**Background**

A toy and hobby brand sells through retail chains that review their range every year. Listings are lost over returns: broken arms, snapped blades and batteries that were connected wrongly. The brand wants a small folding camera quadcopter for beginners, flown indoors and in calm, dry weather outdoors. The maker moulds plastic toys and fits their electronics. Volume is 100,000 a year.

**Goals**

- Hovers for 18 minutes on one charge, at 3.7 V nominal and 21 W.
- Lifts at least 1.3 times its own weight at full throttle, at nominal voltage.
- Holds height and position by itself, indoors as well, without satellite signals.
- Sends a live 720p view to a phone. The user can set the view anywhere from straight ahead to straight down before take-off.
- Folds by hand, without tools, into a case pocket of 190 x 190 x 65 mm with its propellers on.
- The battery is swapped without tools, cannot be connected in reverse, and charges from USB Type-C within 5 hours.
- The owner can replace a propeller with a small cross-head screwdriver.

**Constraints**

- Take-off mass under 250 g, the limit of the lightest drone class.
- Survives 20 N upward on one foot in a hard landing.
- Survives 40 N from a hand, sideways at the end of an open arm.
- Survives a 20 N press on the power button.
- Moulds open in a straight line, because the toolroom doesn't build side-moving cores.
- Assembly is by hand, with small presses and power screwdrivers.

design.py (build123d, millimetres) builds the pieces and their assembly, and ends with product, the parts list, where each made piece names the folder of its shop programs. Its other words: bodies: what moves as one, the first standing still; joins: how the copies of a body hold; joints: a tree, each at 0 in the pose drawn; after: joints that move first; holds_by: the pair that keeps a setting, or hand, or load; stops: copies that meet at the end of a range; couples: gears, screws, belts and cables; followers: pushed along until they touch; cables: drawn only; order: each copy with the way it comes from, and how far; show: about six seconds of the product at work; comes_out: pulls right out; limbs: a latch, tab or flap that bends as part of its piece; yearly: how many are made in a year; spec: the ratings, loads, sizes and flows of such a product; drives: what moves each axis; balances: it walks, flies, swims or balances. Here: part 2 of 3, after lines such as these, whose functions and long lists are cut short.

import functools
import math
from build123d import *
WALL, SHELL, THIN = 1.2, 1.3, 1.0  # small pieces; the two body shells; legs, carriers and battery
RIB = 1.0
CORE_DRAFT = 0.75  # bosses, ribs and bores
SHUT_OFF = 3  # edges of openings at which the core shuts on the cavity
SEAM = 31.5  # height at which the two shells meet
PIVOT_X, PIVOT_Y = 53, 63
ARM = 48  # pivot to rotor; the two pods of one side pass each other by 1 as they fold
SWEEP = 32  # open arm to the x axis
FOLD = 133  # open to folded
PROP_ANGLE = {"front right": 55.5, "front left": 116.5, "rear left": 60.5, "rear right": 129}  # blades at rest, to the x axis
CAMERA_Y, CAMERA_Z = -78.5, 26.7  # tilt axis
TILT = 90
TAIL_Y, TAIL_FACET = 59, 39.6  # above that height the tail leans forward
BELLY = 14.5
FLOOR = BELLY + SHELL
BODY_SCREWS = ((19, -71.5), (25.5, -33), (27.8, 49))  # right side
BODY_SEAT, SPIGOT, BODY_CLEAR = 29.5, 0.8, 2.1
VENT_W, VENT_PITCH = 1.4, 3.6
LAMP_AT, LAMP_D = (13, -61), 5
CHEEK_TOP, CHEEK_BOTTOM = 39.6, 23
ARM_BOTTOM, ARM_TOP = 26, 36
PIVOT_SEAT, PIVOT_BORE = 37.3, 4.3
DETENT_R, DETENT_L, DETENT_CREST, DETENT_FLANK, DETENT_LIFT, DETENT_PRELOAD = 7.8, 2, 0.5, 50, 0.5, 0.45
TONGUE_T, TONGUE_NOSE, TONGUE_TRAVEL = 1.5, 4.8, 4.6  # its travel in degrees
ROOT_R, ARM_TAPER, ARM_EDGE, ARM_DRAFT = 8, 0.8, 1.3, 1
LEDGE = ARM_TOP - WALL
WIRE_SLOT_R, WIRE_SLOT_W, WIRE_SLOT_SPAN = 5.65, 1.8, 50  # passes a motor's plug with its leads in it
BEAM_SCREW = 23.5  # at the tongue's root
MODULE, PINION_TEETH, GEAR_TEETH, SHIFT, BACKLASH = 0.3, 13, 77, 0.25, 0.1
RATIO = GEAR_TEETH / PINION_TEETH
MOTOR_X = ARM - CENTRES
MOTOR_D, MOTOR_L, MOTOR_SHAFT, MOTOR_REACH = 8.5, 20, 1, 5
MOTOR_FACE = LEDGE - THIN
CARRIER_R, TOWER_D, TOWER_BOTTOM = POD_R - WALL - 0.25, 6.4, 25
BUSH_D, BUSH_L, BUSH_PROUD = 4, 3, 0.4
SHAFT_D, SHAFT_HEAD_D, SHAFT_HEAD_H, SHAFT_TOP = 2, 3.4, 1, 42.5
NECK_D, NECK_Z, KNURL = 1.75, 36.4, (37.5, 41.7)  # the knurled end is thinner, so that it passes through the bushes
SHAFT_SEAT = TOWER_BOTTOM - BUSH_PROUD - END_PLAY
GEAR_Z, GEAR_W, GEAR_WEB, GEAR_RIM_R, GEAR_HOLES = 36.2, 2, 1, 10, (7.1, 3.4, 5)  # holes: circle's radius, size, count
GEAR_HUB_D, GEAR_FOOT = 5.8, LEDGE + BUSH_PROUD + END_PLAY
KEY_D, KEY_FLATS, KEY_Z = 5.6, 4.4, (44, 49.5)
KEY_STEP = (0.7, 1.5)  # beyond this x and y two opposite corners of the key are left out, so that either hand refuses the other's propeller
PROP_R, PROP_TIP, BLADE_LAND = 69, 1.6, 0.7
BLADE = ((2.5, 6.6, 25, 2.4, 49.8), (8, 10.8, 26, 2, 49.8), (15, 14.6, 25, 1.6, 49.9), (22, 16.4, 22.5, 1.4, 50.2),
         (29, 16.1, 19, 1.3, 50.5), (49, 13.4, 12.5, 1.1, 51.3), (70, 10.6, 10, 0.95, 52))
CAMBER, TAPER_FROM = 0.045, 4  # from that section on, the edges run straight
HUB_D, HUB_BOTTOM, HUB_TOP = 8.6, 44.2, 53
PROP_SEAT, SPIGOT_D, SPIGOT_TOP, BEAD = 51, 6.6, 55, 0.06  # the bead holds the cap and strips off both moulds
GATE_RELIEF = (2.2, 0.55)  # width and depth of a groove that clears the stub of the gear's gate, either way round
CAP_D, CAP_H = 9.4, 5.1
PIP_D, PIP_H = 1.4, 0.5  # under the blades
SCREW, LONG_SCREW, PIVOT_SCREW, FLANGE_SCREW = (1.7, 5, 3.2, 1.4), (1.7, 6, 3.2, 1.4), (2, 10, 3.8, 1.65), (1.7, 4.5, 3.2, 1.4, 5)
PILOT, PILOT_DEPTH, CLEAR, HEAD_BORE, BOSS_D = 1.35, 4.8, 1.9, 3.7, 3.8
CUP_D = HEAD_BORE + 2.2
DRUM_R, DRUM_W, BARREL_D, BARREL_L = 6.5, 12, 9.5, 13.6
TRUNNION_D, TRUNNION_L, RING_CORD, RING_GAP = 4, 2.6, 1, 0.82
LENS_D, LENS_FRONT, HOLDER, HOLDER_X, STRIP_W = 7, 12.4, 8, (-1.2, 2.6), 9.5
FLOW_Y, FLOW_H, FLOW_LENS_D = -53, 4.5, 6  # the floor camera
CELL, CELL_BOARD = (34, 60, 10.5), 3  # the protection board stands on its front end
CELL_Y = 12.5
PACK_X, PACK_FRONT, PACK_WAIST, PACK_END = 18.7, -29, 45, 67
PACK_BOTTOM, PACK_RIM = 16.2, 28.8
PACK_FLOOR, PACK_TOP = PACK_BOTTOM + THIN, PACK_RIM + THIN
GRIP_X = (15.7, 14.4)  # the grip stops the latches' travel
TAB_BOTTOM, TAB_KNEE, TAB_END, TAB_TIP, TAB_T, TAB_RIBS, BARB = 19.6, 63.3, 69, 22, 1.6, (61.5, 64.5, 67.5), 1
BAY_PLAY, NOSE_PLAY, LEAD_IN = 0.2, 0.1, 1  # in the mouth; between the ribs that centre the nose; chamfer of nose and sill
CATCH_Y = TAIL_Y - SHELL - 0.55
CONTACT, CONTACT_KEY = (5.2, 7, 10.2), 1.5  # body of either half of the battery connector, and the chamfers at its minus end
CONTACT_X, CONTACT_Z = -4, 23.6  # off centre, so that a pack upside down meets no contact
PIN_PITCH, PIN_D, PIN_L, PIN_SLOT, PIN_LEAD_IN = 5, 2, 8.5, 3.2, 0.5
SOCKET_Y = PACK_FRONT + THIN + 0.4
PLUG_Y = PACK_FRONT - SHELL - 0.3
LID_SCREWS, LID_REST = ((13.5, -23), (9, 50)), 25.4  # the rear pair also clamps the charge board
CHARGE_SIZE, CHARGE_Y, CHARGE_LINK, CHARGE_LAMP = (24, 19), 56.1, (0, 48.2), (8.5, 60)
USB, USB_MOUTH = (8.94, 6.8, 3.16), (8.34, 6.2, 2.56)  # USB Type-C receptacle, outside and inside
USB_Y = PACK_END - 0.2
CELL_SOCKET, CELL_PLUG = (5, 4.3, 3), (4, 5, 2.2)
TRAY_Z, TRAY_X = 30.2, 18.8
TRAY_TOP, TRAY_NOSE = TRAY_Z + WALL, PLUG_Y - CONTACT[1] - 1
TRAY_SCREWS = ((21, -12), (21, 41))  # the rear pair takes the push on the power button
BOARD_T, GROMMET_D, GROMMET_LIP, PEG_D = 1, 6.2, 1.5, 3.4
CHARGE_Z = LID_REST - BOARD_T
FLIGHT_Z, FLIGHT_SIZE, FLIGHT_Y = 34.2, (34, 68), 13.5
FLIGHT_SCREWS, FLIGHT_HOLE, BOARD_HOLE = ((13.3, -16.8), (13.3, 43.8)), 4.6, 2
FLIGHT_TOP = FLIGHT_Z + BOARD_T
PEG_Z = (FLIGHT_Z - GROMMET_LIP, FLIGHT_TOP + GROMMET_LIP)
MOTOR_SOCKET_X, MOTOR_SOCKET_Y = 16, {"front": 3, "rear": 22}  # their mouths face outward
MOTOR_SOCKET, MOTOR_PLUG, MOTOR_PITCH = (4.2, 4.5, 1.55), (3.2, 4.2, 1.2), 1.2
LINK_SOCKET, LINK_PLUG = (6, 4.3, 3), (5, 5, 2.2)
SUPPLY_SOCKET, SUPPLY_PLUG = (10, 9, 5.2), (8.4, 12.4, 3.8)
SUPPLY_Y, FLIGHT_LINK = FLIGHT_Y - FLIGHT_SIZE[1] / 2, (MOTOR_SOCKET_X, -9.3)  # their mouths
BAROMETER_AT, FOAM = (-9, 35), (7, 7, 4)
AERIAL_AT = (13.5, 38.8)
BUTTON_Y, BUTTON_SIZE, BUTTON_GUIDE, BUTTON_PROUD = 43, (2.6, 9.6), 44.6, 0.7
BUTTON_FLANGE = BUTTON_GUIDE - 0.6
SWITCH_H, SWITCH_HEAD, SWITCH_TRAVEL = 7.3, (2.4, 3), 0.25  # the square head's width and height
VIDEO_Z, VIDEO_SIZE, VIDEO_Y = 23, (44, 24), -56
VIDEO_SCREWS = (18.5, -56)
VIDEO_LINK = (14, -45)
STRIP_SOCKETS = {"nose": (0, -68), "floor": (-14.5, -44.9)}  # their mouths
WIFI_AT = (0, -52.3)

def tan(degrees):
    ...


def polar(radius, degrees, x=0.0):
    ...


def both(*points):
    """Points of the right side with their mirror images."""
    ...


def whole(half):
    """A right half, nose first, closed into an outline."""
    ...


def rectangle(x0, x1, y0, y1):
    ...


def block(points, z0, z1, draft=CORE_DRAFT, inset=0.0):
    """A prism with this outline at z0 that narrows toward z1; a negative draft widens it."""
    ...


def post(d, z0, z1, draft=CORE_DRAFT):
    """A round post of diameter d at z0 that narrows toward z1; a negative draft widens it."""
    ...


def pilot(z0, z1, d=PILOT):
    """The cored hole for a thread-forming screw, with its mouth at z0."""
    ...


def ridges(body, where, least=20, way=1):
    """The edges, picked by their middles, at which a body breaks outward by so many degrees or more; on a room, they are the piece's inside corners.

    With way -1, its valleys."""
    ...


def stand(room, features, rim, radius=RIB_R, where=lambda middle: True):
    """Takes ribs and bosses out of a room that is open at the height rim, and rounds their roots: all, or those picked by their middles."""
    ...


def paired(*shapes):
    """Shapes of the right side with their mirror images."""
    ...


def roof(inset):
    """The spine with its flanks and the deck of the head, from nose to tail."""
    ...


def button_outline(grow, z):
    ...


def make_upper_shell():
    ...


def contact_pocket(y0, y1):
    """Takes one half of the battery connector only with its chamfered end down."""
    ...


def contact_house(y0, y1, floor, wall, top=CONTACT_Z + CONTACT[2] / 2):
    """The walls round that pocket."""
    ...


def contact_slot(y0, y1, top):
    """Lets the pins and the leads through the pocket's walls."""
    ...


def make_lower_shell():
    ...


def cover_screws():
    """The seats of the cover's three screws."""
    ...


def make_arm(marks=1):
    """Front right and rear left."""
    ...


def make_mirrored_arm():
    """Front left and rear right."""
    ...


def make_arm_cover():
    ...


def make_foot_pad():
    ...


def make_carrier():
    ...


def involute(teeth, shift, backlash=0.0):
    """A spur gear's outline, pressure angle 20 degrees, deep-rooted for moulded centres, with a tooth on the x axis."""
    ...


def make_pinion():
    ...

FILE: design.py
def flatted(play, z0, z1):
    """The two-flat key that drives the propeller. Its two missing corners give it a hand."""
    (step_x, step_y), flat = KEY_STEP, KEY_FLATS / 2
    half = [(-step_x, -flat), (KEY_D, -flat), (KEY_D, step_y), (step_x, step_y)]
    return post(KEY_D + play, z0, z1, 0.55) & block([*half, *((-x, -y) for x, y in half)], z0, z1, 0.55, -play / 2)


def gear_dish():
    """What is sunk into the wheel's face between rim and hub."""
    face = GEAR_Z + GEAR_W
    return post(2 * GEAR_RIM_R, face, face - (GEAR_W - GEAR_WEB) / 2, 60)


def make_main_gear():
    """For the counter-clockwise propeller."""
    circle, hole, count = GEAR_HOLES
    web = GEAR_Z + (GEAR_W - GEAR_WEB) / 2
    with BuildPart() as gear:
        with BuildSketch(Plane.XY.offset(GEAR_Z)):
            add(involute(GEAR_TEETH, -SHIFT, BACKLASH))
            with PolarLocations(circle, count):
                Circle(hole / 2, mode=Mode.SUBTRACT)
        extrude(amount=GEAR_W)
        add([gear_dish(), post(2 * GEAR_RIM_R, GEAR_Z, web, 3)], mode=Mode.SUBTRACT)
        add(post(GEAR_HUB_D, web, KEY_Z[0], 0.55))
        add(post(GEAR_HUB_D, web, GEAR_FOOT, 12))
        add(flatted(0, *KEY_Z))
        chamfer(gear.faces().sort_by(Axis.Z)[-1].edges(), 0.3)
        add([post(SHAFT_D, GEAR_FOOT, NECK_Z + 0.7, 0), post(NECK_D - 0.04, NECK_Z, SHAFT_TOP, 0)], mode=Mode.SUBTRACT)
        chamfer(gear.edges().group_by(Axis.Z)[0].sort_by(SortBy.RADIUS)[0], 0.3)
        add(pilot(KEY_Z[1], KEY_Z[1] - PILOT_DEPTH), mode=Mode.SUBTRACT)
    return gear.part


def make_mirrored_gear():
    """For the clockwise propeller."""
    with BuildPart() as mirrored:
        add(mirror(make_main_gear(), about=Plane.XZ, mode=Mode.PRIVATE))
    return mirrored.part


def shaft_profile(stock=0.0):
    """Half section of the rotor shaft, as (radius, z); stock is left on the journal for grinding. The knurl is left out"""
    r, neck, head = SHAFT_D / 2 - 0.01 + stock, NECK_D / 2, SHAFT_HEAD_D / 2
    return [(0, SHAFT_SEAT - SHAFT_HEAD_H), (head - 0.25, SHAFT_SEAT - SHAFT_HEAD_H), (head, SHAFT_SEAT - SHAFT_HEAD_H + 0.25),
            (head, SHAFT_SEAT), (r, SHAFT_SEAT), (r, NECK_Z), (neck, NECK_Z + 0.5), (neck, SHAFT_TOP - 0.4), (neck - 0.2, SHAFT_TOP), (0, SHAFT_TOP)]


def make_rotor_shaft():
    with BuildPart() as shaft:
        with BuildSketch(Plane.XZ):
            Polygon(*shaft_profile(), align=None)
        revolve(axis=Axis.Z)
    return shaft.part


def make_bush():
    with BuildPart() as bush:
        add(post(BUSH_D, 0, BUSH_L, 0))
        add(post(SHAFT_D + 0.02, 0, BUSH_L, 0), mode=Mode.SUBTRACT)
        chamfer(bush.edges().filter_by(GeomType.CIRCLE), 0.12)
    return bush.part


def make_motor_can():
    with BuildPart() as can:
        add(post(MOTOR_D, 0, -MOTOR_L, 0))
        fillet(can.edges().group_by(Axis.Z)[-1], 0.4)
        add(post(3, 0, 0.5, 0))  # nose of the front bearing
        add(post(MOTOR_D - 1, -MOTOR_L, -MOTOR_L + 0.4, 0), mode=Mode.SUBTRACT)  # the brush cap lies inside the rim
        add(post(MOTOR_SHAFT + 0.06, 0.5, 2 - MOTOR_L, 0), mode=Mode.SUBTRACT)
    return can.part


def make_motor_shaft():
    with BuildPart() as shaft:
        add(post(MOTOR_SHAFT, MOTOR_REACH, 3 - MOTOR_L, 0))
        chamfer(shaft.edges().group_by(Axis.Z)[-1], 0.1)
    return shaft.part


# ---- Propeller

def camber_line(radius, chord, pitch, z, lift=0.0, crown=0.0):
    """Trailing edge, middle and leading edge of a blade's section."""
    rise = chord / 2 * tan(pitch)
    return [Vector(radius, -chord / 2, z - rise + lift), Vector(radius, 0, z + CAMBER * chord + lift + crown), Vector(radius, chord / 2, z + rise + lift)]


def along_blade(sections):
    """The flaring root and the long taper, through one wire for each section."""
    return Solid.make_loft(sections[:TAPER_FROM + 1]) + Solid.make_loft(sections[TAPER_FROM:])


def blade():
    sections = []
    for radius, chord, pitch, thick, z in BLADE:
        back, face = (camber_line(radius, chord, pitch, z, side * BLADE_LAND / 2, side * (thick - BLADE_LAND) / 2) for side in (1, -1))
        sections.append(Wire([Edge.make_three_point_arc(*back), Edge.make_line(back[2], face[2]),
                              Edge.make_three_point_arc(*reversed(face)), Edge.make_line(face[0], back[0])]))
    return along_blade(sections)


def bead(radius, z):
    """Foot, crest and top of the ring on the spigot, or of its groove in the cap."""
    return [(radius, z + 0.5), (radius + BEAD, z + 1), (radius, z + 1.5)]


def make_propeller(pips=2):
    """Turns counter-clockwise, seen from above."""
    equator = BLADE[0][4]
    with BuildPart() as propeller:
        add(blade())
        for radius, chord, _, thick, z in BLADE[2:2 + pips]:
            with Locations((radius, 0, z + CAMBER * chord)):
                add(post(PIP_D, 0, -thick / 2 - PIP_H, 5))
        with BuildSketch(Plane.XY.offset(HUB_BOTTOM)):  # the rounded tip
            half = BLADE[-1][1] / 2 + 0.9
            with Locations((PROP_R - PROP_TIP - 1, 0)):
                Rectangle(10, 4 * half, align=(Align.MIN, Align.CENTER))
                Ellipse(PROP_TIP + 1, half, mode=Mode.SUBTRACT)
        extrude(amount=10, mode=Mode.SUBTRACT)
        add(propeller.part.rotate(Axis.Z, 180))
        add([post(HUB_D, equator, HUB_BOTTOM, 0.55), post(HUB_D, equator, HUB_TOP, 0.55), post(SPIGOT_D, HUB_TOP, SPIGOT_TOP, 0)])
        chamfer(propeller.faces().sort_by(Axis.Z)[-1].edges(), 0.3)
        with BuildSketch(Plane.XZ):
            Polygon(*bead(SPIGOT_D / 2, HUB_TOP), (SPIGOT_D / 2 - 1, HUB_TOP + 1), align=None)
        revolve(axis=Axis.Z)
        add(flatted(0.08, KEY_Z[0], KEY_Z[1]), mode=Mode.SUBTRACT)
        with BuildSketch(Plane.XY.offset(KEY_Z[1])):
            SlotOverall(KEY_D - 0.2, GATE_RELIEF[0])
        extrude(amount=GATE_RELIEF[1], mode=Mode.SUBTRACT)
        add([post(HEAD_BORE, PROP_SEAT, SPIGOT_TOP, -CORE_DRAFT), post(CLEAR, HUB_BOTTOM, PROP_SEAT, 0)], mode=Mode.SUBTRACT)
    return propeller.part


def make_mirrored_propeller():
    """Turns clockwise, seen from above."""
    with BuildPart() as propeller:
        add(mirror(make_propeller(pips=1), about=Plane.XZ, mode=Mode.PRIVATE))
    return propeller.part


def make_cap():
    outer, inner, collar = CAP_D / 2, SPIGOT_D / 2 - 0.05, SPIGOT_TOP - HUB_TOP + 0.1
    with BuildPart() as cap:
        with BuildSketch(Plane.XZ):
            with BuildLine():
                brow = (0.5, CAP_H)
                Polyline(brow, (0, CAP_H), (0, CAP_H - 1.4), (1.2, CAP_H - 1.4), (inner, collar), *bead(inner, 0)[::-1], (inner, 0.3), (inner + 0.3, 0), (outer, 0), (outer, 0.8))
                TangentArc((outer, 0.8), brow, tangent=(0, 1))
            make_face()
        revolve(axis=Axis.Z)
    return cap.part


# ---- Cameras: the head is drawn with its tilt axis along z and its lens toward +x

def camera_room():
    """All that is hollowed out of a camera half from its joint face."""
    bore = LENS_D / 2 + 0.05
    with BuildPart() as room:
        add(post(2 * (DRUM_R - WALL), 0, DRUM_W / 2 - WALL, ARM_DRAFT))
        add(post(TRUNNION_D - 2 * RIB, DRUM_W / 2 - WALL, DRUM_W / 2 + TRUNNION_L - WALL, 0))
        with BuildSketch():
            Polygon((0, 0), (BARREL_L + 0.7, 0), (BARREL_L + 0.5, 3.2), (LENS_FRONT + 0.1, 2.5), (LENS_FRONT + 0.1, bore), (0, bore), align=None)
        revolve(axis=Axis.X, revolution_arc=180)
        add(block(rectangle(-DRUM_R - 1, -4, -0.75, 0.75), 0, STRIP_W / 2 + 0.05, SHUT_OFF))  # way for the strip
        add(block(rectangle(-DRUM_R, HOLDER_X[0] - 0.2, 1.8, 2.8), 0, DRUM_W / 2, -CORE_DRAFT), mode=Mode.SUBTRACT)  # stop behind the module
    return room.part


def make_camera_half():
    """Two of these, face to face, make the head."""
    with BuildPart() as half:
        add(post(2 * DRUM_R, 0, DRUM_W / 2, ARM_DRAFT))
        chamfer(half.edges().sort_by(Axis.Z)[-1], 0.5)
        with BuildSketch():
            Polygon((0, 0), (BARREL_L, 0), (BARREL_L, BARREL_D / 2 - 0.6), (BARREL_L - 0.6, BARREL_D / 2), (0, BARREL_D / 2), align=None)
        revolve(axis=Axis.X, revolution_arc=180)
        add(post(TRUNNION_D, DRUM_W / 2, DRUM_W / 2 + TRUNNION_L, 0))
        chamfer(half.edges().sort_by(Axis.Z)[-1], 0.3)
        add(camera_room(), mode=Mode.SUBTRACT)
    return half.part


def make_camera_module():
    with BuildPart() as module:
        with BuildSketch(Plane.YZ.offset(HOLDER_X[0])):
            Rectangle(HOLDER, HOLDER)
        extrude(amount=HOLDER_X[1] - HOLDER_X[0])
        with BuildSketch(Plane.YZ.offset(HOLDER_X[1])):
            Circle(LENS_D / 2)
        extrude(amount=LENS_FRONT - HOLDER_X[1])
        with BuildSketch():  # front element
            with BuildLine():
                Polyline((LENS_FRONT + 0.6, 0), (LENS_FRONT, 0), (LENS_FRONT, 2.2))
                RadiusArc((LENS_FRONT, 2.2), (LENS_FRONT + 0.6, 0), 4.4)
            make_face()
        revolve(axis=Axis.X)
    return module.part


def make_flow_camera():
    with BuildPart() as module:
        with BuildSketch():
            Rectangle(HOLDER, HOLDER)
        extrude(amount=FLOW_H)
        add(post(FLOW_LENS_D, 0, -1, 0))
        add(post(2.4, -1, -0.6, 20), mode=Mode.SUBTRACT)
    return module.part


def make_friction_ring():
    with BuildPart() as ring:
        Torus((TRUNNION_D + RING_CORD) / 2, RING_CORD / 2)
    return ring.part


# ---- Battery

def pack_plan():
    return whole(((PACK_X - 0.8, PACK_FRONT), (PACK_X, PACK_FRONT + 2), (PACK_X, PACK_WAIST), (GRIP_X[0], PACK_WAIST), (GRIP_X[1], PACK_END)))


def pack_body(inset):
    """The case as one filled body, with a chamfer under its nose; with an inset, the room inside it."""
    with BuildPart() as body:
        add(block(pack_plan(), PACK_RIM, PACK_BOTTOM + inset, 0.55, inset))
        if not inset:
            fillet(body.edges().filter_by(lambda e: abs(e.center().Y - PACK_WAIST) < 0.2 and abs(e.center().X) < GRIP_X[0] + 0.1), THIN / 2)
            fillet(ridges(body.part, lambda middle: middle.Z < PACK_BOTTOM + 0.01 and middle.Y > PACK_FRONT + 0.5), 1.5 * THIN)
        split(bisect_by=Plane((0, PACK_FRONT + LEAD_IN, PACK_BOTTOM), z_dir=(0, 1, 1)).offset(inset))
    return body.part


def pack_openings():
    """What opens the case's rim: the pins' slot, the notch of the charge socket, and the slope of the latches' ends."""
    with BuildPart() as slope:
        add(block(rectangle(PACK_X - TAB_T - 1, PACK_X + 3, TAB_KNEE, TAB_END + 1), PACK_RIM, TAB_TIP - 2, 3))
        split(bisect_by=Plane((0, TAB_KNEE, PACK_RIM), z_dir=(0, PACK_RIM - TAB_TIP, TAB_END - TAB_KNEE)))
    return [contact_slot(PACK_FRONT - 1, SOCKET_Y + CONTACT[1] + 2, PACK_RIM), slope.part, slope.part.mirror(Plane.YZ),
            block(rectangle(-USB[0] / 2 - 0.15, USB[0] / 2 + 0.15, PACK_END - 2, PACK_END + 1), LID_REST - 0.1, PACK_RIM, -SHUT_OFF)]


def pack_latch():
    """The right one. Its ribbed end stands clear of the tail, for finger and thumb."""
    inner = PACK_X - TAB_T
    ribs = [(PACK_X + x, y + v) for y in TAB_RIBS for x, v in ((0, -0.9), (0.7, -0.3), (0.7, 0.3), (0, 0.9))]
    plan = [(inner, PACK_WAIST - THIN), (PACK_X, PACK_WAIST - THIN), (PACK_X, CATCH_Y - 3.4), (PACK_X + BARB, CATCH_Y - 0.6), (PACK_X + BARB, CATCH_Y), (PACK_X, CATCH_Y),
            *ribs, (PACK_X, TAB_END), (inner, TAB_END)]
    with BuildPart() as tab:
        add(block(plan, PACK_RIM, PACK_BOTTOM, 0.55))
        with BuildSketch(Plane.YZ):
            Polygon((PACK_WAIST - 2, PACK_BOTTOM), (TAIL_Y + 1.5, PACK_BOTTOM), (TAIL_Y - 1, TAB_BOTTOM), (PACK_WAIST - 2, TAB_BOTTOM), align=None)
        extrude(amount=PACK_X + 2, mode=Mode.SUBTRACT)
    return tab.part


def make_battery_case():
    ends, screws = (SOCKET_Y - 0.1, SOCKET_Y + CONTACT[1] + 0.1), list(zip(LID_SCREWS, (LID_REST, CHARGE_Z)))
    with BuildPart() as room:
        add(block(pack_plan(), PACK_RIM, PACK_FLOOR, 0.55, THIN))
        add(block(rectangle(-PACK_X, PACK_X, PACK_END - WALL, PACK_END), PACK_RIM, PACK_BOTTOM, -0.55), mode=Mode.SUBTRACT)  # the end takes the thumb
        fillet(ridges(room.part, lambda middle: middle.Z < PACK_RIM - 0.01), THIN / 2)
        rest = block(rectangle(7 - RIB / 2, 7 + RIB / 2, PACK_END - 3.5, PACK_END), CHARGE_Z, PACK_BOTTOM, -0.55)  # of the charge board
        bosses = [Pos(*point) * post(BOSS_D, z, PACK_BOTTOM, -0.55) for point, z in screws]
        stand(room, [contact_house(*ends, PACK_BOTTOM, WALL, PACK_RIM), *paired(rest, *bosses)], PACK_RIM)
    with BuildPart() as case:
        add(pack_body(0))
        add(room.part, mode=Mode.SUBTRACT)
        add(paired(pack_latch()))
        roots = case.edges().filter_by_position(Axis.Y, PACK_WAIST - 0.2, PACK_WAIST + 0.1).filter_by(lambda e: e.length > 5 and abs(abs(e.center().X) - PACK_X + TAB_T) < 0.2)
        fillet(roots, THIN / 2)  # of the latches
        for point, z in screws:
            with Locations(*both(point)):
                add(pilot(z, z - PILOT_DEPTH - 0.8), mode=Mode.SUBTRACT)
        add([contact_pocket(*ends), *pack_openings()], mode=Mode.SUBTRACT)
        with BuildSketch(Plane.XY.offset(PACK_BOTTOM)):  # air for the charger
            with Locations((0, CHARGE_Y + 2)), GridLocations(VENT_PITCH, 0, 3, 1):
                SlotOverall(10, VENT_W, rotation=90)
        extrude(amount=THIN, mode=Mode.SUBTRACT)
    return case.part


def lid_wells():
    """What is sunk into the lid for its screws' heads."""
    return [Pos(x, y, 0) * post(HEAD_BORE, LID_REST + WALL, PACK_TOP, -CORE_DRAFT) for x, y in both(*LID_SCREWS)]


def make_battery_lid():
    with BuildPart() as lid:
        add(block(pack_plan(), PACK_RIM, PACK_TOP, 3))
        split(bisect_by=Plane((0, PACK_FRONT + LEAD_IN, PACK_TOP), z_dir=(0, 0.5, -1)))
        for x0, x1, y0, y1 in ((PACK_X - 2 * THIN - 0.1, PACK_X - THIN - 0.1, PACK_FRONT + 12, PACK_FRONT + 19),
                               (6, GRIP_X[1] - 2, PACK_END - WALL - THIN - 0.1, PACK_END - WALL - 0.1)):
            lip = block(rectangle(x0, x1, y0, y1), PACK_RIM, PACK_RIM - THIN, 2)
            add([lip, lip.mirror(Plane.YZ)])
        with Locations(*both(*LID_SCREWS)):
            add(post(CUP_D, PACK_RIM, LID_REST))
            add(post(CLEAR, LID_REST, PACK_TOP, 0), mode=Mode.SUBTRACT)
        add(lid_wells(), mode=Mode.SUBTRACT)
        with Locations(CHARGE_LAMP):
            add(post(2, PACK_RIM, PACK_TOP, 0), mode=Mode.SUBTRACT)
    return lid.part


def make_cell():
    wide, long, thick = CELL
    with BuildPart() as cell:
        with Locations((0, CELL_BOARD / 2, thick / 2)):
            Box(wide, long - CELL_BOARD, thick)
        fillet(cell.edges().filter_by(Axis.Y), 3)
        with Locations((0, (CELL_BOARD - long) / 2, thick / 2)):
            Box(wide - 4, CELL_BOARD, thick - 1)  # protection board under tape
    return cell.part


def make_battery_connector(pins):
    """The mating face lies on y = 0; the plug's pins point to +y, and the socket's body lies that way."""
    with BuildPart() as connector:
        with Locations((0, CONTACT[1] / 2 * (-1 if pins else 1), 0)):
            Box(*CONTACT)
        chamfer(connector.edges().filter_by(Axis.Y).group_by(Axis.Z)[0], CONTACT_KEY)
        with BuildSketch(Plane.XZ):
            with GridLocations(0, PIN_PITCH, 1, 2):
                Circle(PIN_D / 2 + 0.05 * (not pins))
        extrude(amount=-PIN_L if pins else 0.5 - CONTACT[1], mode=Mode.ADD if pins else Mode.SUBTRACT)
        chamfer(connector.edges().filter_by(GeomType.CIRCLE).group_by(Axis.Y)[-1 if pins else 0], PIN_LEAD_IN)
    return connector.part


def make_charge_socket():
    """USB Type-C, on z = 0, its mouth on y = 0 and facing +y."""
    with BuildPart() as socket:
        for (wide, deep, high), mode in ((USB, Mode.ADD), (USB_MOUTH, Mode.SUBTRACT)):
            with BuildSketch(Plane.XZ), Locations((0, USB[2] / 2)):
                SlotOverall(wide, high)
            extrude(amount=deep, mode=mode)
        with Locations((0, -USB_MOUTH[1], USB[2] / 2)):
            Box(6.69, 4.45, 0.7, align=(Align.CENTER, Align.MIN, Align.CENTER))  # tongue
    return socket.part


# ---- Tray, boards and what stands on them

def make_tray():
    with BuildPart() as tray:
        with BuildSketch(Plane.XY.offset(TRAY_Z)):
            Polygon(*whole(((6, TRAY_NOSE), (TRAY_X, PACK_FRONT), (TRAY_X, TAIL_Y - 0.1))), align=None)
            with Locations(*both(*[(x - 2, y) for x, y in TRAY_SCREWS])):
                RectangleRounded(8.4, 5, 2)
            with Locations(*both(*TRAY_SCREWS)):
                Circle(CLEAR / 2, mode=Mode.SUBTRACT)
            with Locations((0, FLIGHT_Y)), GridLocations(16, 15.5, 2, 3):
                RectangleRounded(13, 13, 2, mode=Mode.SUBTRACT)
            with Locations((0, PACK_FRONT + 4.5), (0, TAIL_Y - 8)):
                RectangleRounded(18, 8, 2, mode=Mode.SUBTRACT)
        extrude(amount=WALL)
        chamfer(tray.edges().group_by(Axis.Y)[-1].sort_by(Axis.Z)[0], 0.6)  # leads the battery in
        with BuildSketch(Plane.YZ):  # ramps that centre its nose
            Polygon((PACK_FRONT, TRAY_Z), (PACK_FRONT, PACK_TOP + NOSE_PLAY), (PACK_FRONT + 11, PACK_TOP + NOSE_PLAY), (PACK_FRONT + 15, TRAY_Z), align=None)
        extrude(amount=TRAY_X - 0.4, both=True)
        add(block(rectangle(-TRAY_X + 1.6, TRAY_X - 1.6, PACK_FRONT - 1, PACK_FRONT + 16), TRAY_Z, PACK_TOP, 0), mode=Mode.SUBTRACT)
        add(block(rectangle(CONTACT_X - 0.5, CONTACT_X + 0.5, TRAY_NOSE + 2, PLUG_Y - 1), TRAY_Z, CONTACT_Z + CONTACT[2] / 2 + 0.1, 0))  # holds the battery plug down
        with Locations(*both(*FLIGHT_SCREWS)):
            add(post(FLANGE_SCREW[4], PEG_Z[0], TRAY_TOP, -2))
            add(post(PEG_D, *PEG_Z, 0.55))  # the screw seats on this peg, and the board touches only its grommet
            add(pilot(PEG_Z[1], TRAY_Z), mode=Mode.SUBTRACT)
    return tray.part


def make_board(size, holes, hole):
    with BuildPart() as board:
        with BuildSketch():
            RectangleRounded(*size, 2)
            with Locations(*holes):
                Circle(hole / 2, mode=Mode.SUBTRACT)
        extrude(amount=BOARD_T)
    return board.part


def make_flight_board():
    return make_board(FLIGHT_SIZE, [(x, y - FLIGHT_Y) for x, y in both(*FLIGHT_SCREWS)], FLIGHT_HOLE)


def make_video_board():
    return make_board(VIDEO_SIZE, [(x, y - VIDEO_Y) for x, y in both(VIDEO_SCREWS)], BOARD_HOLE)


def make_charge_board():
    return make_board(CHARGE_SIZE, [(x, y - CHARGE_Y) for x, y in both(LID_SCREWS[1])], BOARD_HOLE)


def make_socket(size, plug):
    """A side-entry socket on z = 0, its mouth on y = 0 and facing -y."""
    wide, deep, high = size
    with BuildPart() as socket:
        Box(wide, deep, high, align=(Align.CENTER, Align.MIN, Align.MIN))
        with Locations((0, 0, high / 2)):
            Box(plug[0] - 0.04, deep - 1.2, plug[2], align=(Align.CENTER, Align.MIN, Align.CENTER), mode=Mode.SUBTRACT)
        with Locations((0, 0, high)):
            Box(1.2, deep - 1.2, high, align=(Align.CENTER, Align.MIN, Align.CENTER), mode=Mode.SUBTRACT)  # keyway
    return socket.part


def make_plug(socket, size):
    """Drawn home in its socket."""
    with BuildPart() as plug:
        with Locations((0, socket[1] - 1.2, socket[2] / 2)):
            Box(*size, align=(Align.CENTER, Align.MAX, Align.CENTER))
            Box(1, size[1], socket[2] / 2, align=(Align.CENTER, Align.MAX, Align.MIN))  # key
    return plug.part


def make_motor_plug(play=0.0):
    """Flat, and pushed into its socket from above. Drawn home, with its leads leaving toward -y."""
    wide, long, high = MOTOR_PLUG
    with BuildPart() as plug:
        with Locations((0, MOTOR_SOCKET[1] - 0.5, MOTOR_SOCKET[2])):
            Box(wide - play, long, high, align=(Align.CENTER, Align.MAX, Align.MAX))
            with Locations((0, -long / 2, 0)):
                Box(MOTOR_SOCKET[0] / 2, 1 + 2 * play, high, align=(Align.MIN, Align.CENTER, Align.MAX))  # key
    return plug.part


def make_motor_socket():
    with BuildPart() as socket:
        Box(*MOTOR_SOCKET, align=(Align.CENTER, Align.MIN, Align.MIN))
        add(make_motor_plug(play=0.04), mode=Mode.SUBTRACT)
    return socket.part


def make_switch_body():
    with BuildPart() as body:
        Box(6, 6, 3.5, align=(Align.CENTER, Align.CENTER, Align.MIN))
        with GridLocations(7, 4.5, 2, 2):
            Box(2, 0.7, 0.3, align=(Align.CENTER, Align.CENTER, Align.MIN))  # terminals
        add([post(3.6, 3.5, 3.1, 0), post(4.6, 3.1, 2.7 - SWITCH_TRAVEL, 0)], mode=Mode.SUBTRACT)
    return body.part


def make_switch_plunger():
    side, high = SWITCH_HEAD
    with BuildPart() as plunger:
        add([post(4.4, 2.7, 3.1, 0), post(3.5, 3.1, SWITCH_H - high, 0)])  # its collar lies under the switch's lid
        with Locations((0, 0, SWITCH_H)):
            Box(side, side, high, align=(Align.CENTER, Align.CENTER, Align.MAX))
        chamfer(plunger.faces().sort_by(Axis.Z)[-1].edges(), 0.2)
    return plunger.part


def make_button():
    """Pressed onto the switch's square head."""
    side, high = SWITCH_HEAD
    seat, square = FLIGHT_TOP + SWITCH_H, rectangle(-side / 2, side / 2, BUTTON_Y - side / 2, BUTTON_Y + side / 2)
    with BuildPart() as button:
        extrude(button_outline(0, BUTTON_FLANGE), amount=6, taper=1)
        add(roof(-BUTTON_PROUD), mode=Mode.INTERSECT)
        extrude(button_outline(1.1, BUTTON_FLANGE), amount=-RIB)
        add(block(square, BUTTON_FLANGE - RIB, seat - high + 0.5, 1, -1.1))
        add(block(square, seat, seat - high, 0, 0.03), mode=Mode.SUBTRACT)
    return button.part


def make_lamp_lens():
    with BuildPart() as lens:
        with BuildSketch(Plane.XZ):
            r, top = LAMP_D / 2, VIDEO_Z - BELLY - 2.4
            Polygon((0, 0), (r - 0.3, 0), (r, 0.3), (r, SHELL), (r + 1, SHELL), (r + 1, SHELL + 1.1), (1.3, SHELL + 1.1), (1.1, top), (0, top), align=None)
        revolve(axis=Axis.Z)
    return lens.part


def make_foam():
    with BuildPart() as foam:
        with BuildSketch():
            RectangleRounded(*FOAM[:2], 1)
        extrude(amount=FOAM[2])
    return foam.part


def make_grommet():
    """Its lips lie on both faces of the board, and taper to soft ends."""
    bore, waist, lip = PEG_D / 2, FLIGHT_HOLE / 2, GROMMET_D / 2
    with BuildPart() as grommet:
        with BuildSketch(Plane.XZ):
            half = [(waist, BOARD_T / 2), (lip, BOARD_T / 2), (lip, BOARD_T / 2 + 0.5), (waist, BOARD_T / 2 + GROMMET_LIP), (bore, BOARD_T / 2 + GROMMET_LIP)]
            Polygon(*half, *((r, -z) for r, z in reversed(half)), align=None)
        revolve(axis=Axis.Z)
    return grommet.part


def make_screw(d, length, head, height, flange=0):
    with BuildPart() as screw:
        with BuildSketch(Plane.XZ):
            Polygon((0, -length), (0.1 * d, -length), (d / 2, 0.8 * d - length), (d / 2, 0), (head / 2, 0), (head / 2, 0.55 * height),
                    (0.35 * head, height), (0, height), align=None)
        revolve(axis=Axis.Z)
        if flange:
            add(post(flange, 0, 0.4, 0))
        with BuildSketch(Plane.XY.offset(height)):
            for angle in (0, 90):
                Rectangle(0.55 * head, 0.13 * head, rotation=angle)
        extrude(amount=-0.55 * height, mode=Mode.SUBTRACT)
    return screw.part


# ---- Places

# x side, y side, heading of the open arm, hand (1: it folds counter-clockwise and its propeller turns clockwise)
CORNERS = {"front right": (1, -1, -SWEEP, 1), "rear left": (-1, 1, 180 - SWEEP, 1),
           "front left": (-1, -1, 180 + SWEEP, -1), "rear right": (1, 1, SWEEP, -1)}
arms = [Location((sx * PIVOT_X, sy * PIVOT_Y, 0), (0, 0, heading)) for sx, sy, heading, _ in CORNERS.values()]
pods = [arm * Pos(ARM, 0, 0) for arm in arms]
motors = [arm * Pos(MOTOR_X, 0, 0) for arm in arms]
blade_angles = [PROP_ANGLE[name] - corner[2] for name, corner in CORNERS.items()]
rotors = [pod * Rot(0, 0, angle) for pod, angle in zip(pods, blade_angles)]
pinions = [motor * Rot(0, 0, 180 - (angle - 180) * RATIO) for motor, angle in zip(motors, blade_angles)]
head = Plane((0, CAMERA_Y, CAMERA_Z), x_dir=(0, -1, 0), z_dir=(1, 0, 0)).location
motor_sockets = [Location((sx * MOTOR_SOCKET_X, MOTOR_SOCKET_Y[name.split()[0]], FLIGHT_TOP), (0, 0, 90 * sx)) for name, (sx, *_) in CORNERS.items()]
link_sockets = [Location((*FLIGHT_LINK, FLIGHT_TOP), (0, 0, 90)), Location((*VIDEO_LINK, VIDEO_Z + BOARD_T), (0, 0, 180))]
supply_socket, cell_socket = Pos(0, SUPPLY_Y, FLIGHT_TOP), Pos(*CHARGE_LINK, LID_REST)
upward = Rot(180, 0, 0)

if __name__ == "__main__":
    arm_a, arm_b, cover, pad, carrier = make_arm(), make_mirrored_arm(), make_arm_cover(), make_foot_pad(), make_carrier()
    can, motor_shaft, pinion, shaft, bush = make_motor_can(), make_motor_shaft(), make_pinion(), make_rotor_shaft(), make_bush()
    gear_cw, gear_ccw = make_mirrored_gear(), make_main_gear()
    clockwise, counter, cap = make_mirrored_propeller(), make_propeller(), make_cap()
    camera_half, ring, lens, grommet = make_camera_half(), make_friction_ring(), make_lamp_lens(), make_grommet()
    screw, long_screw, pivot_screw, flange_screw = make_screw(*SCREW), make_screw(*LONG_SCREW), make_screw(*PIVOT_SCREW), make_screw(*FLANGE_SCREW)
    motor_socket, motor_plug = make_motor_socket(), make_motor_plug()
    link_socket, link_plug = make_socket(LINK_SOCKET, LINK_PLUG), make_plug(LINK_SOCKET, LINK_PLUG)

    assembly = Compound(children=[
        Location() * make_lower_shell(),  # Lower shell-1
        Location() * make_upper_shell(),  # Upper shell-1
        Location() * make_tray(),  # Tray-1
        Location() * make_button(),  # Power button-1
        *[Pos(x, y, BELLY) * lens for x, y in both(LAMP_AT)],  # Lamp lens
        *[place * arm_a for place in arms[:2]],  # Arm A
        *[place * arm_b for place in arms[2:]],  # Arm B
        *[place * cover for place in arms],  # Arm cover
        *[place * pad for place in motors],  # Foot pad
        *[place * carrier for place in pods],  # Drive carrier
        *[place * Pos(0, 0, z) * bush for place in pods for z in (TOWER_BOTTOM - BUSH_PROUD, LEDGE + BUSH_PROUD - BUSH_L)],  # Bush
        *[place * Pos(0, 0, MOTOR_FACE) * can for place in motors],  # Motor can
        *[place * Pos(0, 0, MOTOR_FACE) * motor_shaft for place in pinions],  # Motor shaft
        *[place * pinion for place in pinions],  # Pinion
        *[place * shaft for place in rotors],  # Rotor shaft
        *[place * gear_cw for place in rotors[:2]],  # Main gear CW
        *[place * gear_ccw for place in rotors[2:]],  # Main gear CCW
        *[place * clockwise for place in rotors[:2]],  # Propeller CW
        *[place * counter for place in rotors[2:]],  # Propeller CCW
        *[place * Pos(0, 0, HUB_TOP) * cap for place in rotors],  # Propeller cap
        *[head * Rot(angle, 0, 0) * camera_half for angle in (0, 180)],  # Camera half
        head * make_camera_module(),  # Nose camera-1
        *[head * Pos(0, 0, side * (DRUM_W + RING_GAP) / 2) * ring for side in (1, -1)],  # Friction ring
        Pos(0, FLOW_Y, FLOOR) * make_flow_camera(),  # Floor camera-1
        Pos(0, VIDEO_Y, VIDEO_Z) * make_video_board(),  # Video board-1
        Pos(0, FLIGHT_Y, FLIGHT_Z) * make_flight_board(),  # Flight board-1
        *[Pos(x, y, FLIGHT_Z + BOARD_T / 2) * grommet for x, y in both(*FLIGHT_SCREWS)],  # Board grommet
        Pos(*BAROMETER_AT, FLIGHT_TOP) * make_foam(),  # Barometer foam-1
        Pos(0, BUTTON_Y, FLIGHT_TOP) * make_switch_body(),  # Switch body-1
        Pos(0, BUTTON_Y, FLIGHT_TOP) * make_switch_plunger(),  # Switch plunger-1
        *[place * motor_socket for place in motor_sockets],  # Motor socket
        *[place * motor_plug for place in motor_sockets],  # Motor plug
        *[place * link_socket for place in link_sockets],  # Link socket
        *[place * link_plug for place in link_sockets],  # Link plug
        supply_socket * make_socket(SUPPLY_SOCKET, SUPPLY_PLUG),  # Supply socket-1
        supply_socket * make_plug(SUPPLY_SOCKET, SUPPLY_PLUG),  # Supply plug-1
        Pos(CONTACT_X, PLUG_Y, CONTACT_Z) * make_battery_connector(pins=True),  # Battery plug-1
        Pos(CONTACT_X, SOCKET_Y, CONTACT_Z) * make_battery_connector(pins=False),  # Battery socket-1
        Location() * make_battery_case(),  # Battery case-1
        Location() * make_battery_lid(),  # Battery lid-1
        Pos(0, CELL_Y, PACK_FLOOR) * make_cell(),  # Cell-1
        Pos(0, CHARGE_Y, CHARGE_Z) * make_charge_board(),  # Charge board-1
        Pos(0, USB_Y, LID_REST) * make_charge_socket(),  # Charge socket-1
        cell_socket * make_socket(CELL_SOCKET, CELL_PLUG),  # Cell socket-1
        cell_socket * make_plug(CELL_SOCKET, CELL_PLUG),  # Cell plug-1
        *[place * Pos(0, 0, PIVOT_SEAT) * pivot_screw for place in arms],  # Pivot screw
        *[Pos(x, y, BODY_SEAT) * upward * screw for x, y in both(*BODY_SCREWS)],  # Body screw
        *[place * seat * upward * long_screw for place in arms for seat in cover_screws()],  # Cover screw
        *[place * Pos(0, 0, PROP_SEAT) * screw for place in rotors],  # Propeller screw
        *[Pos(x, y, TRAY_TOP) * screw for x, y in both(*TRAY_SCREWS)],  # Tray screw
        *[Pos(x, y, VIDEO_Z + BOARD_T) * screw for x, y in both(VIDEO_SCREWS)],  # Board screw
        *[Pos(x, y, PEG_Z[1]) * flange_screw for x, y in both(*FLIGHT_SCREWS)],  # Flange screw
        *[Pos(x, y, LID_REST + WALL) * long_screw for x, y in both(*LID_SCREWS)],  # Lid screw
    ])


# ---- The product

GREY, BLACK = "#66747f plastic", "#1d1e20 plastic"
MOTOR = ("coreless motor 8.5 x 20, knurled shaft 1, 3 to 4.2 V, 17000 rpm per V, 0.25 ohm, 2.2 A, "
         "two of each hand: clockwise with red and blue leads, counter-clockwise with white and black")
SWITCH = "tactile switch 6 x 6 x 7.3 with square head, surface mount, 1.5 N"
# Rated at 2.2 A; peak at the 3 A to which the controller holds each motor, by its shunt. A propeller lifts its quarter of 195 g at 5600 rpm
# and 4.9 mN m, which takes 1.8 A. Full throttle gives 1.7 times that lift on a full cell, and 1.5 times at 3.7 V.
MOTOR_TORQUE, MOTOR_PEAK, MOTOR_RPM, MESH_EFFICIENCY = 0.0011, 0.00157, 41000, 0.92  # N m
UP, DOWN = [0, 0, 1], [0, 0, -1]


def made(folder, material, finish):
    return {"folder": folder, "material": material, "finish": finish}


def bought(name, material, finish, grams):
    return {"bought": name, "material": material, "finish": finish, "grams": grams}


def tapping(d, length, *_):
    return {"bought": f"TAPPING {d}x{length}", "finish": "nickel"}


def copies(name, *numbers):
    return [f"{name}-{n}" for n in numbers]


def point(place, x=0.0, y=0.0, z=0.0):
    return [round(v, 2) for v in (place * Pos(x, y, z)).position]


def way(place, x=0.0, y=0.0, z=0.0):
    return [round(v, 3) for v in (place * Pos(x, y, z)).position - place.position]


def put(names, source=UP, travel=30):
    return {"put": names, "from": source, "travel": travel}


def lead(d, colour, *runs):
    """A cable through runs of (body, points); at each point it heads from the point before to the point after, on that body."""
    through = []
    for body, points in runs:
        legs = [Vector(), *((Vector(*b) - Vector(*a)).normalized() for a, b in zip(points, points[1:])), Vector()]
        through += [[body, [round(v, 2) for v in p], [round(v, 3) for v in (m + n).normalized()]] for p, m, n in zip(points, legs, legs[1:])]
    return {"d": d, "finish": f"{colour} pvc", "through": through}


def motor_lead(k, name, pole):
    """One lead of a motor: from its brush cap up the cup, along the beam, out of the root and through the upper cheek to its plug."""
    sx, sy, _, hand = CORNERS[name]
    on_arm = lambda x, y, z: point(arms[k], x, hand * y, z)
    lift, end = 0.4 * pole, MOTOR_FACE - MOTOR_L
    hole = polar(WIRE_SLOT_R, 180 - FOLD / 2 - 4 * pole)
    at_motor = [(-1, 0.9 * pole, end + 0.4), (-0.9, 0.9 * pole, end - 1), (0.2, 0.9 * pole, end - 3.1), (2.4, 0.9 * pole, end - 3.9), (4.6, 0.3 + 0.9 * pole, end - 3),
                (5.8, 1 + 0.8 * pole, end - 0.6), (6.4, 3.2 + 0.5 * pole, 21), (5.2, 4.9, 26.4 + 1.5 * lift), (2.2, 5.25, 29 + lift), (-2.2, 5.25, 29.6 + lift)]
    in_arm = [*((MOTOR_X + x, y, z) for x, y, z in at_motor), (BEAM_SCREW, 3.8, 31 + lift), (12, 1.6, 31 + lift), (8, 1.6, 30.6 + lift), (4.4, 3.6, 30.4 + lift),
              (1.2, 5.5, 30.8 + lift), (hole[0] + 0.5, hole[1] + 0.15, 32.8), (*hole, LEDGE)]
    in_cheek = [(-10, lift, 37.2), (-14, lift, 37.1), (-19, 1 + lift, 37)]
    pin, z = MOTOR_SOCKET_Y[name.split()[0]] + sx * pole * MOTOR_PITCH / 2, FLIGHT_TOP + MOTOR_SOCKET[2] - MOTOR_PLUG[2] / 2
    mouth = MOTOR_SOCKET_X + MOTOR_PLUG[1] - MOTOR_SOCKET[1] + 0.5
    in_body = ([(27, -45, 37 + lift), (21.5, -38, 37.6 + lift), (20.4, -28, 38.8 + lift), (20.6, -10, 39 + lift)] if sy < 0 else
               [(28.5, 42, 36.6 + lift), (23.4, 36, 36.4 + lift), (20.8, 31.5, 36.6 + lift)])
    in_body += [(mouth + 4, pin + sy * 3.8, z + 0.6 + lift), (mouth + 2.4, pin + sy * 0.9, z + 0.2), (mouth + 0.3, pin, z), (mouth, pin, z)]
    colour = (("white", "black"), ("red", "blue"))[hand < 0][pole < 0]  # the mesh reverses, so a clockwise propeller takes the counter-clockwise motor
    return lead(0.7, colour, (f"arm {name}", [on_arm(*p) for p in in_arm]), ("frame", [on_arm(*p) for p in in_cheek] + [(sx * x, y, z) for x, y, z in in_body]))


def plug_end(place, socket, plug, x):
    """Where a lead leaves a side-entry plug."""
    return point(place, x, socket[1] - 1.2 - plug[1], socket[2] / 2)


def supply_lead(pole):
    """From the bay's plug round the tray's nose to the plug on the flight board."""
    x, y, top = plug_end(supply_socket, SUPPLY_SOCKET, SUPPLY_PLUG, pole * PIN_PITCH / 2)
    z, back, bend = CONTACT_Z + pole * PIN_PITCH / 2, PLUG_Y - CONTACT[1], 5.4
    arc = lambda middle, *angles: [(CONTACT_X + (x - CONTACT_X) * a / 270, back - polar(bend, a)[1], middle - polar(bend, a)[0]) for a in angles]
    return lead(1.6, "red" if pole > 0 else "black", ("frame", [*arc(z + bend, 0, 15, 45, 80), *arc(top - bend, 100, 135, 165), (x, y - 2, top), (x, y, top)]))


def pack_lead(pole):
    z = CONTACT_Z + pole * PIN_PITCH / 2
    return lead(1.6, "red" if pole > 0 else "black", ("battery", [(CONTACT_X, SOCKET_Y + CONTACT[1], z), (CONTACT_X, CELL_Y - CELL[1] / 2, z)]))


def charge_lead(pin, colour):
    """One of three cores from the cell's protection board, under the lid, to the charge board: plus, thermistor and minus."""
    x0, y0, z0 = plug_end(cell_socket, CELL_SOCKET, CELL_PLUG, pin - 1)
    edge, front, top = CELL[0] / 2, CELL_Y - CELL[1] / 2, PACK_FLOOR + CELL[2] + 0.5
    x = edge - 4 + 0.7 * pin
    return lead(0.6, colour, ("battery", [(x, front + 0.3, top - 0.8), (x, front + CELL_BOARD, top - 0.1), (x, front + 8, top), (x, y0 - 22, top),
                                          (x0 + 3, y0 - 7, top), (x0, y0 - 3.6, top - 0.1), (x0, y0, z0)]))


def link_lead(pin, colour):
    """One of the link cable's four cores: switched supply, a serial pair and ground. It lies flat, so pin 1 meets pin 4."""
    (x0, y0, z0), (x1, y1, z1) = (plug_end(place, LINK_SOCKET, LINK_PLUG, side * (pin - 1.5)) for place, side in zip(link_sockets, (1, -1)))
    x = x0 + 2.4 + 0.65 * pin
    return lead(0.6, colour, ("frame", [(x0, y0, z0), (x0 + 0.2, y0, z0), (x, y0 - 2.6 - pin, z0), (x - 2, -20, z0 - 0.8), (x - 2.4, -28, 34), (x1 + 2, -36, 30), (x1, y1 + 2, z1 + 0.2), (x1, y1, z1)]))


def nose_strip():
    """It stands in a loop, which pays out as the head tilts."""
    x, y = STRIP_SOCKETS["nose"]
    z, back = VIDEO_Z + BOARD_T + 1, CAMERA_Y + DRUM_R
    return lead(0.2, "amber", ("camera", [(0, CAMERA_Y - HOLDER_X[0], CAMERA_Z), (0, back - 1, CAMERA_Z), (0, back + 0.5, CAMERA_Z)]),
                ("frame", [(x, back + 2, 33), (x, y - 1, 38), (x, y + 1, 33), (x, y - 2.6, z + 3), (x, y - 2, z + 0.2), (x, y, z)]))


def floor_strip():
    x, y = STRIP_SOCKETS["floor"]
    z, top = VIDEO_Z + BOARD_T + 1, FLOOR + FLOW_H - 0.5
    return lead(0.2, "amber", ("frame", [(-HOLDER / 2, FLOW_Y, top), (-7, FLOW_Y + 0.5, top), (x, y - 5, top + 0.5), (x, y + 1, top + 0.8), (x, y + 3.6, z - 2), (x, y + 2, z - 0.2), (x, y, z)]))


def aerials():
    """Quarter-wave wires for 2.4 GHz: the receiver's under the spine, the video module's in the head."""
    (x, y), (u, v), top = AERIAL_AT, WIFI_AT, VIDEO_Z + BOARD_T + 2.4
    return [lead(0.7, "grey", ("frame", [(x, y, FLIGHT_TOP), (x, y, FLIGHT_TOP + 2), (x - 3, y - 3, 43), (x - 5, y - 10, 45), (x - 5, y - 24, 46)])),
            lead(0.8, "black", ("frame", [(u + 4, v + 5, top), (u + 7, v + 4.5, top + 2), (20, v - 1, 29), (23, v - 14, 29)]))]


def turned(name, heading):
    """How far a rotor turns from rest until its blades have this heading."""
    return round((CORNERS[name][3] * (PROP_ANGLE[name] - heading) + 90) % 180 - 90, 1)


def parked(name):
    """Before one arm folds, its blades are laid along it and its neighbour's across the craft."""
    end, side = name.split()
    neighbour = f"{'rear' if end == 'front' else 'front'} {side}"
    return {f"rotor {name}": turned(name, CORNERS[name][2]), f"rotor {neighbour}": turned(neighbour, 0)}


def folded(front, rear):
    """The arms at these angles, with the blades at their stowed heading."""
    pose = {}
    for name, (sx, sy, *_) in CORNERS.items():
        angle = front if sy < 0 else rear
        pose |= {f"fold {name}": angle, f"rotor {name}": turned(name, 90 + sx * STOW) + angle}
    return pose


def drive_steps(k):
    """One arm: the carrier is laid into the pod from below, the gear is pressed home on its shaft, and the cover's screws clamp the carrier."""
    arm, n = ARM_COPIES[k], k + 1
    drive = [{"put": [f"Drive carrier-{n}"]}, put([f"Bush-{2 * n - 1}"], DOWN, 8), put([f"Bush-{2 * n}"], UP, 8), put([f"Motor can-{n}", f"Motor shaft-{n}"], DOWN, 20),
             put([f"Pinion-{n}"], UP, 8)]
    return {"group": f"arm {n}", "steps": [{"put": [arm]}, {"group": f"drive {n}", "steps": drive}, put([f"@drive {n}"], DOWN, 30),
                                           put([f"Rotor shaft-{n}"], DOWN, 25), put([GEAR_COPIES[k]], UP, 12), put([f"Arm cover-{n}"], DOWN, 25),
                                           put(copies("Cover screw", *range(3 * n - 2, 3 * n + 1)), DOWN, 15), put([f"Foot pad-{n}"], DOWN, 8)]}


def detent(k, name):
    """The tongue of an arm's cover, which the track in the lower cheek lifts between its two notches."""
    root = BEAM_SCREW - BOSS_D / 2 - 0.1
    return {"name": f"detent {name}", "of": f"Arm cover-{k + 1}", "box": [[DETENT_R - DETENT_L, -ROOT_R, CHEEK_BOTTOM], [root, ROOT_R, ARM_BOTTOM + TONGUE_T + 0.5]],
            "at": point(arms[k], root, z=ARM_BOTTOM + TONGUE_T / 2), "axis": way(arms[k], y=1), "range": [0, TONGUE_TRAVEL]}


def latch(name, side):
    x = sorted((side * (PACK_X - TAB_T - 0.7), side * (PACK_X + BARB + 0.3)))
    return {"name": name, "of": "Battery case-1", "box": [[x[0], PACK_WAIST + 0.1, PACK_BOTTOM - 0.5], [x[1], TAB_END + 0.5, PACK_RIM + 0.1]],
            "at": [side * (PACK_X - TAB_T / 2), PACK_WAIST + 0.1, PACK_RIM - 4], "axis": [0, 0, side], "range": [0, LATCH_TRAVEL]}


ARM_COPIES = copies("Arm A", 1, 2) + copies("Arm B", 1, 2)
PROP_COPIES = copies("Propeller CW", 1, 2) + copies("Propeller CCW", 1, 2)
GEAR_COPIES = copies("Main gear CW", 1, 2) + copies("Main gear CCW", 1, 2)
FOUR = list(enumerate(CORNERS))
LATCH_TRAVEL = 5.5
STOW = 33  # folded, each pair of propellers lies side by side at this angle to the body

product = {
    "name": "Folding camera quadcopter",
    "yearly": 100000,
    "pieces": {
        "Lower shell": made("lower_shell", "ABS", GREY),
        "Upper shell": made("upper_shell", "ABS", GREY),
        "Tray": made("tray", "ABS", BLACK),
        "Power button": made("power_button", "ABS", GREY),
        "Lamp lens": made("lamp_lens", "PC", "clear"),
        "Arm A": made("arm_a", "ABS", GREY),
        "Arm B": made("arm_b", "ABS", GREY),
        "Arm cover": made("arm_cover", "ABS", GREY),
        "Foot pad": made("foot_pad", "TPE", "black rubber"),
        "Drive carrier": made("drive_carrier", "PBT-GF30", BLACK),
        "Pinion": made("pinion", "PA6", BLACK),
        "Main gear CW": made("main_gear_cw", "acetal (POM)", BLACK),
        "Main gear CCW": made("main_gear_ccw", "acetal (POM)", "white plastic"),
        "Rotor shaft": made("rotor_shaft", "bolt steel 23MnB4", "black oxide"),
        "Propeller CW": made("propeller_cw", "PP", "#34373b plastic"),
        "Propeller CCW": made("propeller_ccw", "PP", "#34373b plastic"),
        "Propeller cap": made("propeller_cap", "ABS", "chrome"),
        "Camera half": made("camera_half", "ABS", BLACK),
        "Battery case": made("battery_case", "ABS", GREY),
        "Battery lid": made("battery_lid", "ABS", GREY),
        "Barometer foam": made("barometer_foam", "foam", "black foam"),
        "Flight board": made("flight_board", "FR4", "green"),
        "Video board": made("video_board", "FR4", "green"),
        "Charge board": made("charge_board", "FR4", "green"),
        "Bush": bought("oil-filled sintered bronze bush 2 x 4 x 3", "sintered bronze", "bronze", 0.19),
        "Motor can": bought(MOTOR, "steel, nickel plated", "nickel", 5.0),
        "Motor shaft": bought(MOTOR, "stainless steel", "steel", 0.18),
        "Nose camera": bought("camera module 720p, JPEG on an 8-bit parallel port, 3.3 V 0.4 W, with lens and flexible strip", "glass and plastic", BLACK, 0.9),
        "Floor camera": bought("optical flow camera module with its own flow processor, SPI, 3.3 V 0.1 W, with lens and flexible strip", "glass and plastic", BLACK, 0.4),
        "Friction ring": {"bought": f"ORING {TRUNNION_D}x{RING_CORD}", "material": "rubber NBR", "finish": "black rubber"},
        "Board grommet": bought("damping grommet 3.4 x 6.2 x 4 for a 4.6 hole in a 1 mm board, 30 Shore A", "silicone", "black rubber", 0.06),
        "Switch body": bought(SWITCH, "pa6", BLACK, 0.25),
        "Switch plunger": bought(SWITCH, "pom", "grey plastic", 0.03),
        "Motor socket": bought("Molex Pico-EZmate socket 78171-0002, 2-pole, 3 A", "PA6", "black plastic", 0.04),
        "Motor plug": bought("Molex Pico-EZmate plug 78172-0002, 2-pole, 3 A", "PA6", "white plastic", 0.03),
        "Supply socket": bought("XT30PW board socket, 2-pole, 15 A", "PA6 and brass", "yellow plastic", 1.0),
        "Supply plug": bought("XT30U cable plug, 2-pole, 15 A", "PA6 and brass", "yellow plastic", 0.8),
        "Charge socket": bought("USB Type-C socket GCT USB4125, 6-pole, power only, 3 A", "stainless steel", "nickel", 0.5),
        "Cell socket": bought("JST SH socket SM03B-SRSS, 3-pole, 1 A", "PA6", "white plastic", 0.07),
        "Cell plug": bought("JST SH plug SHR-03V, 3-pole, 1 A", "PA6", "white plastic", 0.03),
        "Link socket": bought("JST SH socket SM04B-SRSS, 4-pole, 1 A", "PA6", "white plastic", 0.08),
        "Link plug": bought("JST SH plug SHR-04V, 4-pole, 1 A", "PA6", "white plastic", 0.04),
        "Battery plug": bought("battery plug, keyed body, 2 gold pins 2 mm with 0.5 lead-in, 15 A", "PA6 and brass", "yellow plastic", 0.8),
        "Battery socket": bought("battery socket, keyed body, 2 gold sleeves 2 mm with 0.5 lead-in, 15 A", "PA6 and brass", "yellow plastic", 0.7),
        "Cell": bought("high-rate lithium polymer pouch cell 10.5 x 34 x 60, 3.7 V, 1800 mAh, 15 C, with 20 A protection board and thermistor",
                       "foil pouch, lithium polymer", "silver foil", 38),
        "Pivot screw": tapping(*PIVOT_SCREW),
        "Flange screw": {**bought("washer-head thread-forming screw 1.7 x 4.5, head 5", "steel, nickel plated", "nickel", 0.18),
                         "threads": [{"male": True, "d": FLANGE_SCREW[0], "pitch": -0.64, "from": [0, 0, 0], "to": [0, 0, -FLANGE_SCREW[1]]}]},
        **{f"{name} screw": tapping(*SCREW) for name in ("Body", "Propeller", "Tray", "Board")},
        **{f"{name} screw": tapping(*LONG_SCREW) for name in ("Cover", "Lid")},
    },
    "bodies": {
        "frame": ["Lower shell-1", "Upper shell-1"],
        **{f"arm {name}": [ARM_COPIES[k], *(f"{piece}-{k + 1}" for piece in ("Arm cover", "Foot pad", "Drive carrier", "Motor can")),
                           *copies("Bush", 2 * k + 1, 2 * k + 2), *copies("Cover screw", *range(3 * k + 1, 3 * k + 4))] for k, name in FOUR},
        **{f"propeller {name}": [PROP_COPIES[k], GEAR_COPIES[k], *(f"{piece}-{k + 1}" for piece in ("Rotor shaft", "Propeller screw", "Propeller cap"))] for k, name in FOUR},
        **{f"armature {name}": [f"Motor shaft-{k + 1}", f"Pinion-{k + 1}"] for k, name in FOUR},
        "camera": [*copies("Camera half", 1, 2), "Nose camera-1", *copies("Friction ring", 1, 2)],
        "battery": ["Battery case-1", "Battery lid-1", "Cell-1", "Battery socket-1", "Charge board-1", "Charge socket-1", "Cell socket-1", "Cell plug-1",
                    *copies("Lid screw", 1, 2, 3, 4)],
        "button": ["Power button-1", "Switch plunger-1"],
    },
    "joins": [
        # The plugs hold by their friction locks, and the motor shaft's knurl isn't drawn
        *([f"{a}-{n}", f"{b}-{n}", "press"] for n in range(1, 5) for a, b in (
            ("Motor can", "Drive carrier"), ("Motor shaft", "Pinion"), ("Motor plug", "Motor socket"))),
        *([f"Rotor shaft-{k + 1}", GEAR_COPIES[k], "press"] for k in range(4)),
        *([f"Foot pad-{n}", f"Arm cover-{n}", "snap"] for n in range(1, 5)),
        *([f"Bush-{n}", f"Drive carrier-{(n + 1) // 2}", "press"] for n in range(1, 9)),
        *([f"Propeller cap-{k + 1}", PROP_COPIES[k], "press"] for k in range(4)),  # and over a ring bead
        *([name, "Flight board-1", "solder"] for name in (*copies("Motor socket", 1, 2, 3, 4), "Link socket-1", "Supply socket-1", "Switch body-1")),
        *([name, "Charge board-1", "solder"] for name in ("Charge socket-1", "Cell socket-1")),
        *([f"{name} plug-1", f"{name} socket-1", "press"] for name in ("Supply", "Cell")),
        ["Power button-1", "Switch plunger-1", "press"],
        *([f"Board grommet-{n}", "Flight board-1", "snap"] for n in range(1, 5)),
        ["Link socket-2", "Video board-1", "solder"],
        *([f"Link plug-{n}", f"Link socket-{n}", "press"] for n in (1, 2)),
        *([name, "Lower shell-1", "glue"] for name in (*copies("Lamp lens", 1, 2), "Floor camera-1")),
        ["Barometer foam-1", "Flight board-1", "glue"],  # it is pressed down over the sensor
        ["Camera half-1", "Camera half-2", "glue"],
        ["Nose camera-1", "Camera half-1", "glue"],
        ["Cell-1", "Battery case-1", "glue"],  # by double-sided tape
    ],
    "joints": [
        *({"name": f"fold {name}", "type": "hinge", "on": "frame", "moves": f"arm {name}", "at": point(arms[k], z=SEAM), "axis": [0, 0, CORNERS[name][3]],
           "range": [0, FOLD], "after": parked(name), "holds_by": [f"Arm cover-{k + 1}", "Lower shell-1"]} for k, name in FOUR),
        *({"name": f"rotor {name}", "type": "hinge", "on": f"arm {name}", "moves": f"propeller {name}", "at": point(pods[k], z=GEAR_Z), "axis": [0, 0, -CORNERS[name][3]]} for k, name in FOUR),
        *({"name": f"motor {name}", "type": "hinge", "on": f"arm {name}", "moves": f"armature {name}", "at": point(motors[k], z=MOTOR_FACE), "axis": [0, 0, -CORNERS[name][3]]} for k, name in FOUR),
        {"name": "camera tilt", "type": "hinge", "on": "frame", "moves": "camera", "at": [0, CAMERA_Y, CAMERA_Z], "axis": [1, 0, 0], "range": [0, TILT],
         "holds_by": ["Friction ring-1", "Lower shell-1"]},
        {"name": "battery", "type": "slide", "on": "frame", "moves": "battery", "at": [0, CELL_Y, CONTACT_Z], "axis": [0, 1, 0], "range": [0, TAIL_Y - PACK_FRONT + 2],
         "comes_out": True, "after": {"latch right": LATCH_TRAVEL, "latch left": LATCH_TRAVEL}, "holds_by": ["Battery case-1", "Lower shell-1"]},
        {"name": "power button", "type": "slide", "on": "frame", "moves": "button", "at": [0, BUTTON_Y, FLIGHT_TOP + SWITCH_H], "axis": DOWN, "range": [0, SWITCH_TRAVEL],
         "holds_by": ["Switch plunger-1", "Switch body-1"]},
    ],
    "stops": [
        *({"joint": f"fold {name}", "at": angle, "between": [ARM_COPIES[k], "Lower shell-1"]} for k, name in FOUR for angle in (0, FOLD)),
        {"joint": "camera tilt", "at": 0, "between": ["Camera half-1", "Upper shell-1"]},
        {"joint": "camera tilt", "at": TILT, "between": ["Camera half-1", "Lower shell-1"]},
        {"joint": "battery", "at": 0, "between": ["Battery case-1", "Lower shell-1"]},
        *({"joint": "power button", "at": end, "between": ["Switch plunger-1", "Switch body-1"]} for end in (0, SWITCH_TRAVEL)),
    ],
    "limbs": [*(detent(k, name) for k, name in FOUR), latch("latch right", 1), latch("latch left", -1)],
    "followers": [{"joint": f"detent {name}", "between": [f"detent {name}", "Lower shell-1"], "toward": -1} for name in CORNERS],
    "couples": [{"follows": f"motor {name}", "drive": f"rotor {name}", "ratio": -RATIO, "between": [f"Pinion-{k + 1}", GEAR_COPIES[k]]} for k, name in FOUR],
    "drives": [{"joint": f"rotor {name}", "by": [f"Motor can-{k + 1}", f"Motor shaft-{k + 1}"], "rated": round(MOTOR_TORQUE * RATIO * MESH_EFFICIENCY, 4),
                "peak": round(MOTOR_PEAK * RATIO * MESH_EFFICIENCY, 4), "speed": round(6 * MOTOR_RPM / RATIO), "brake": False} for k, name in FOUR],
    "balances": True,
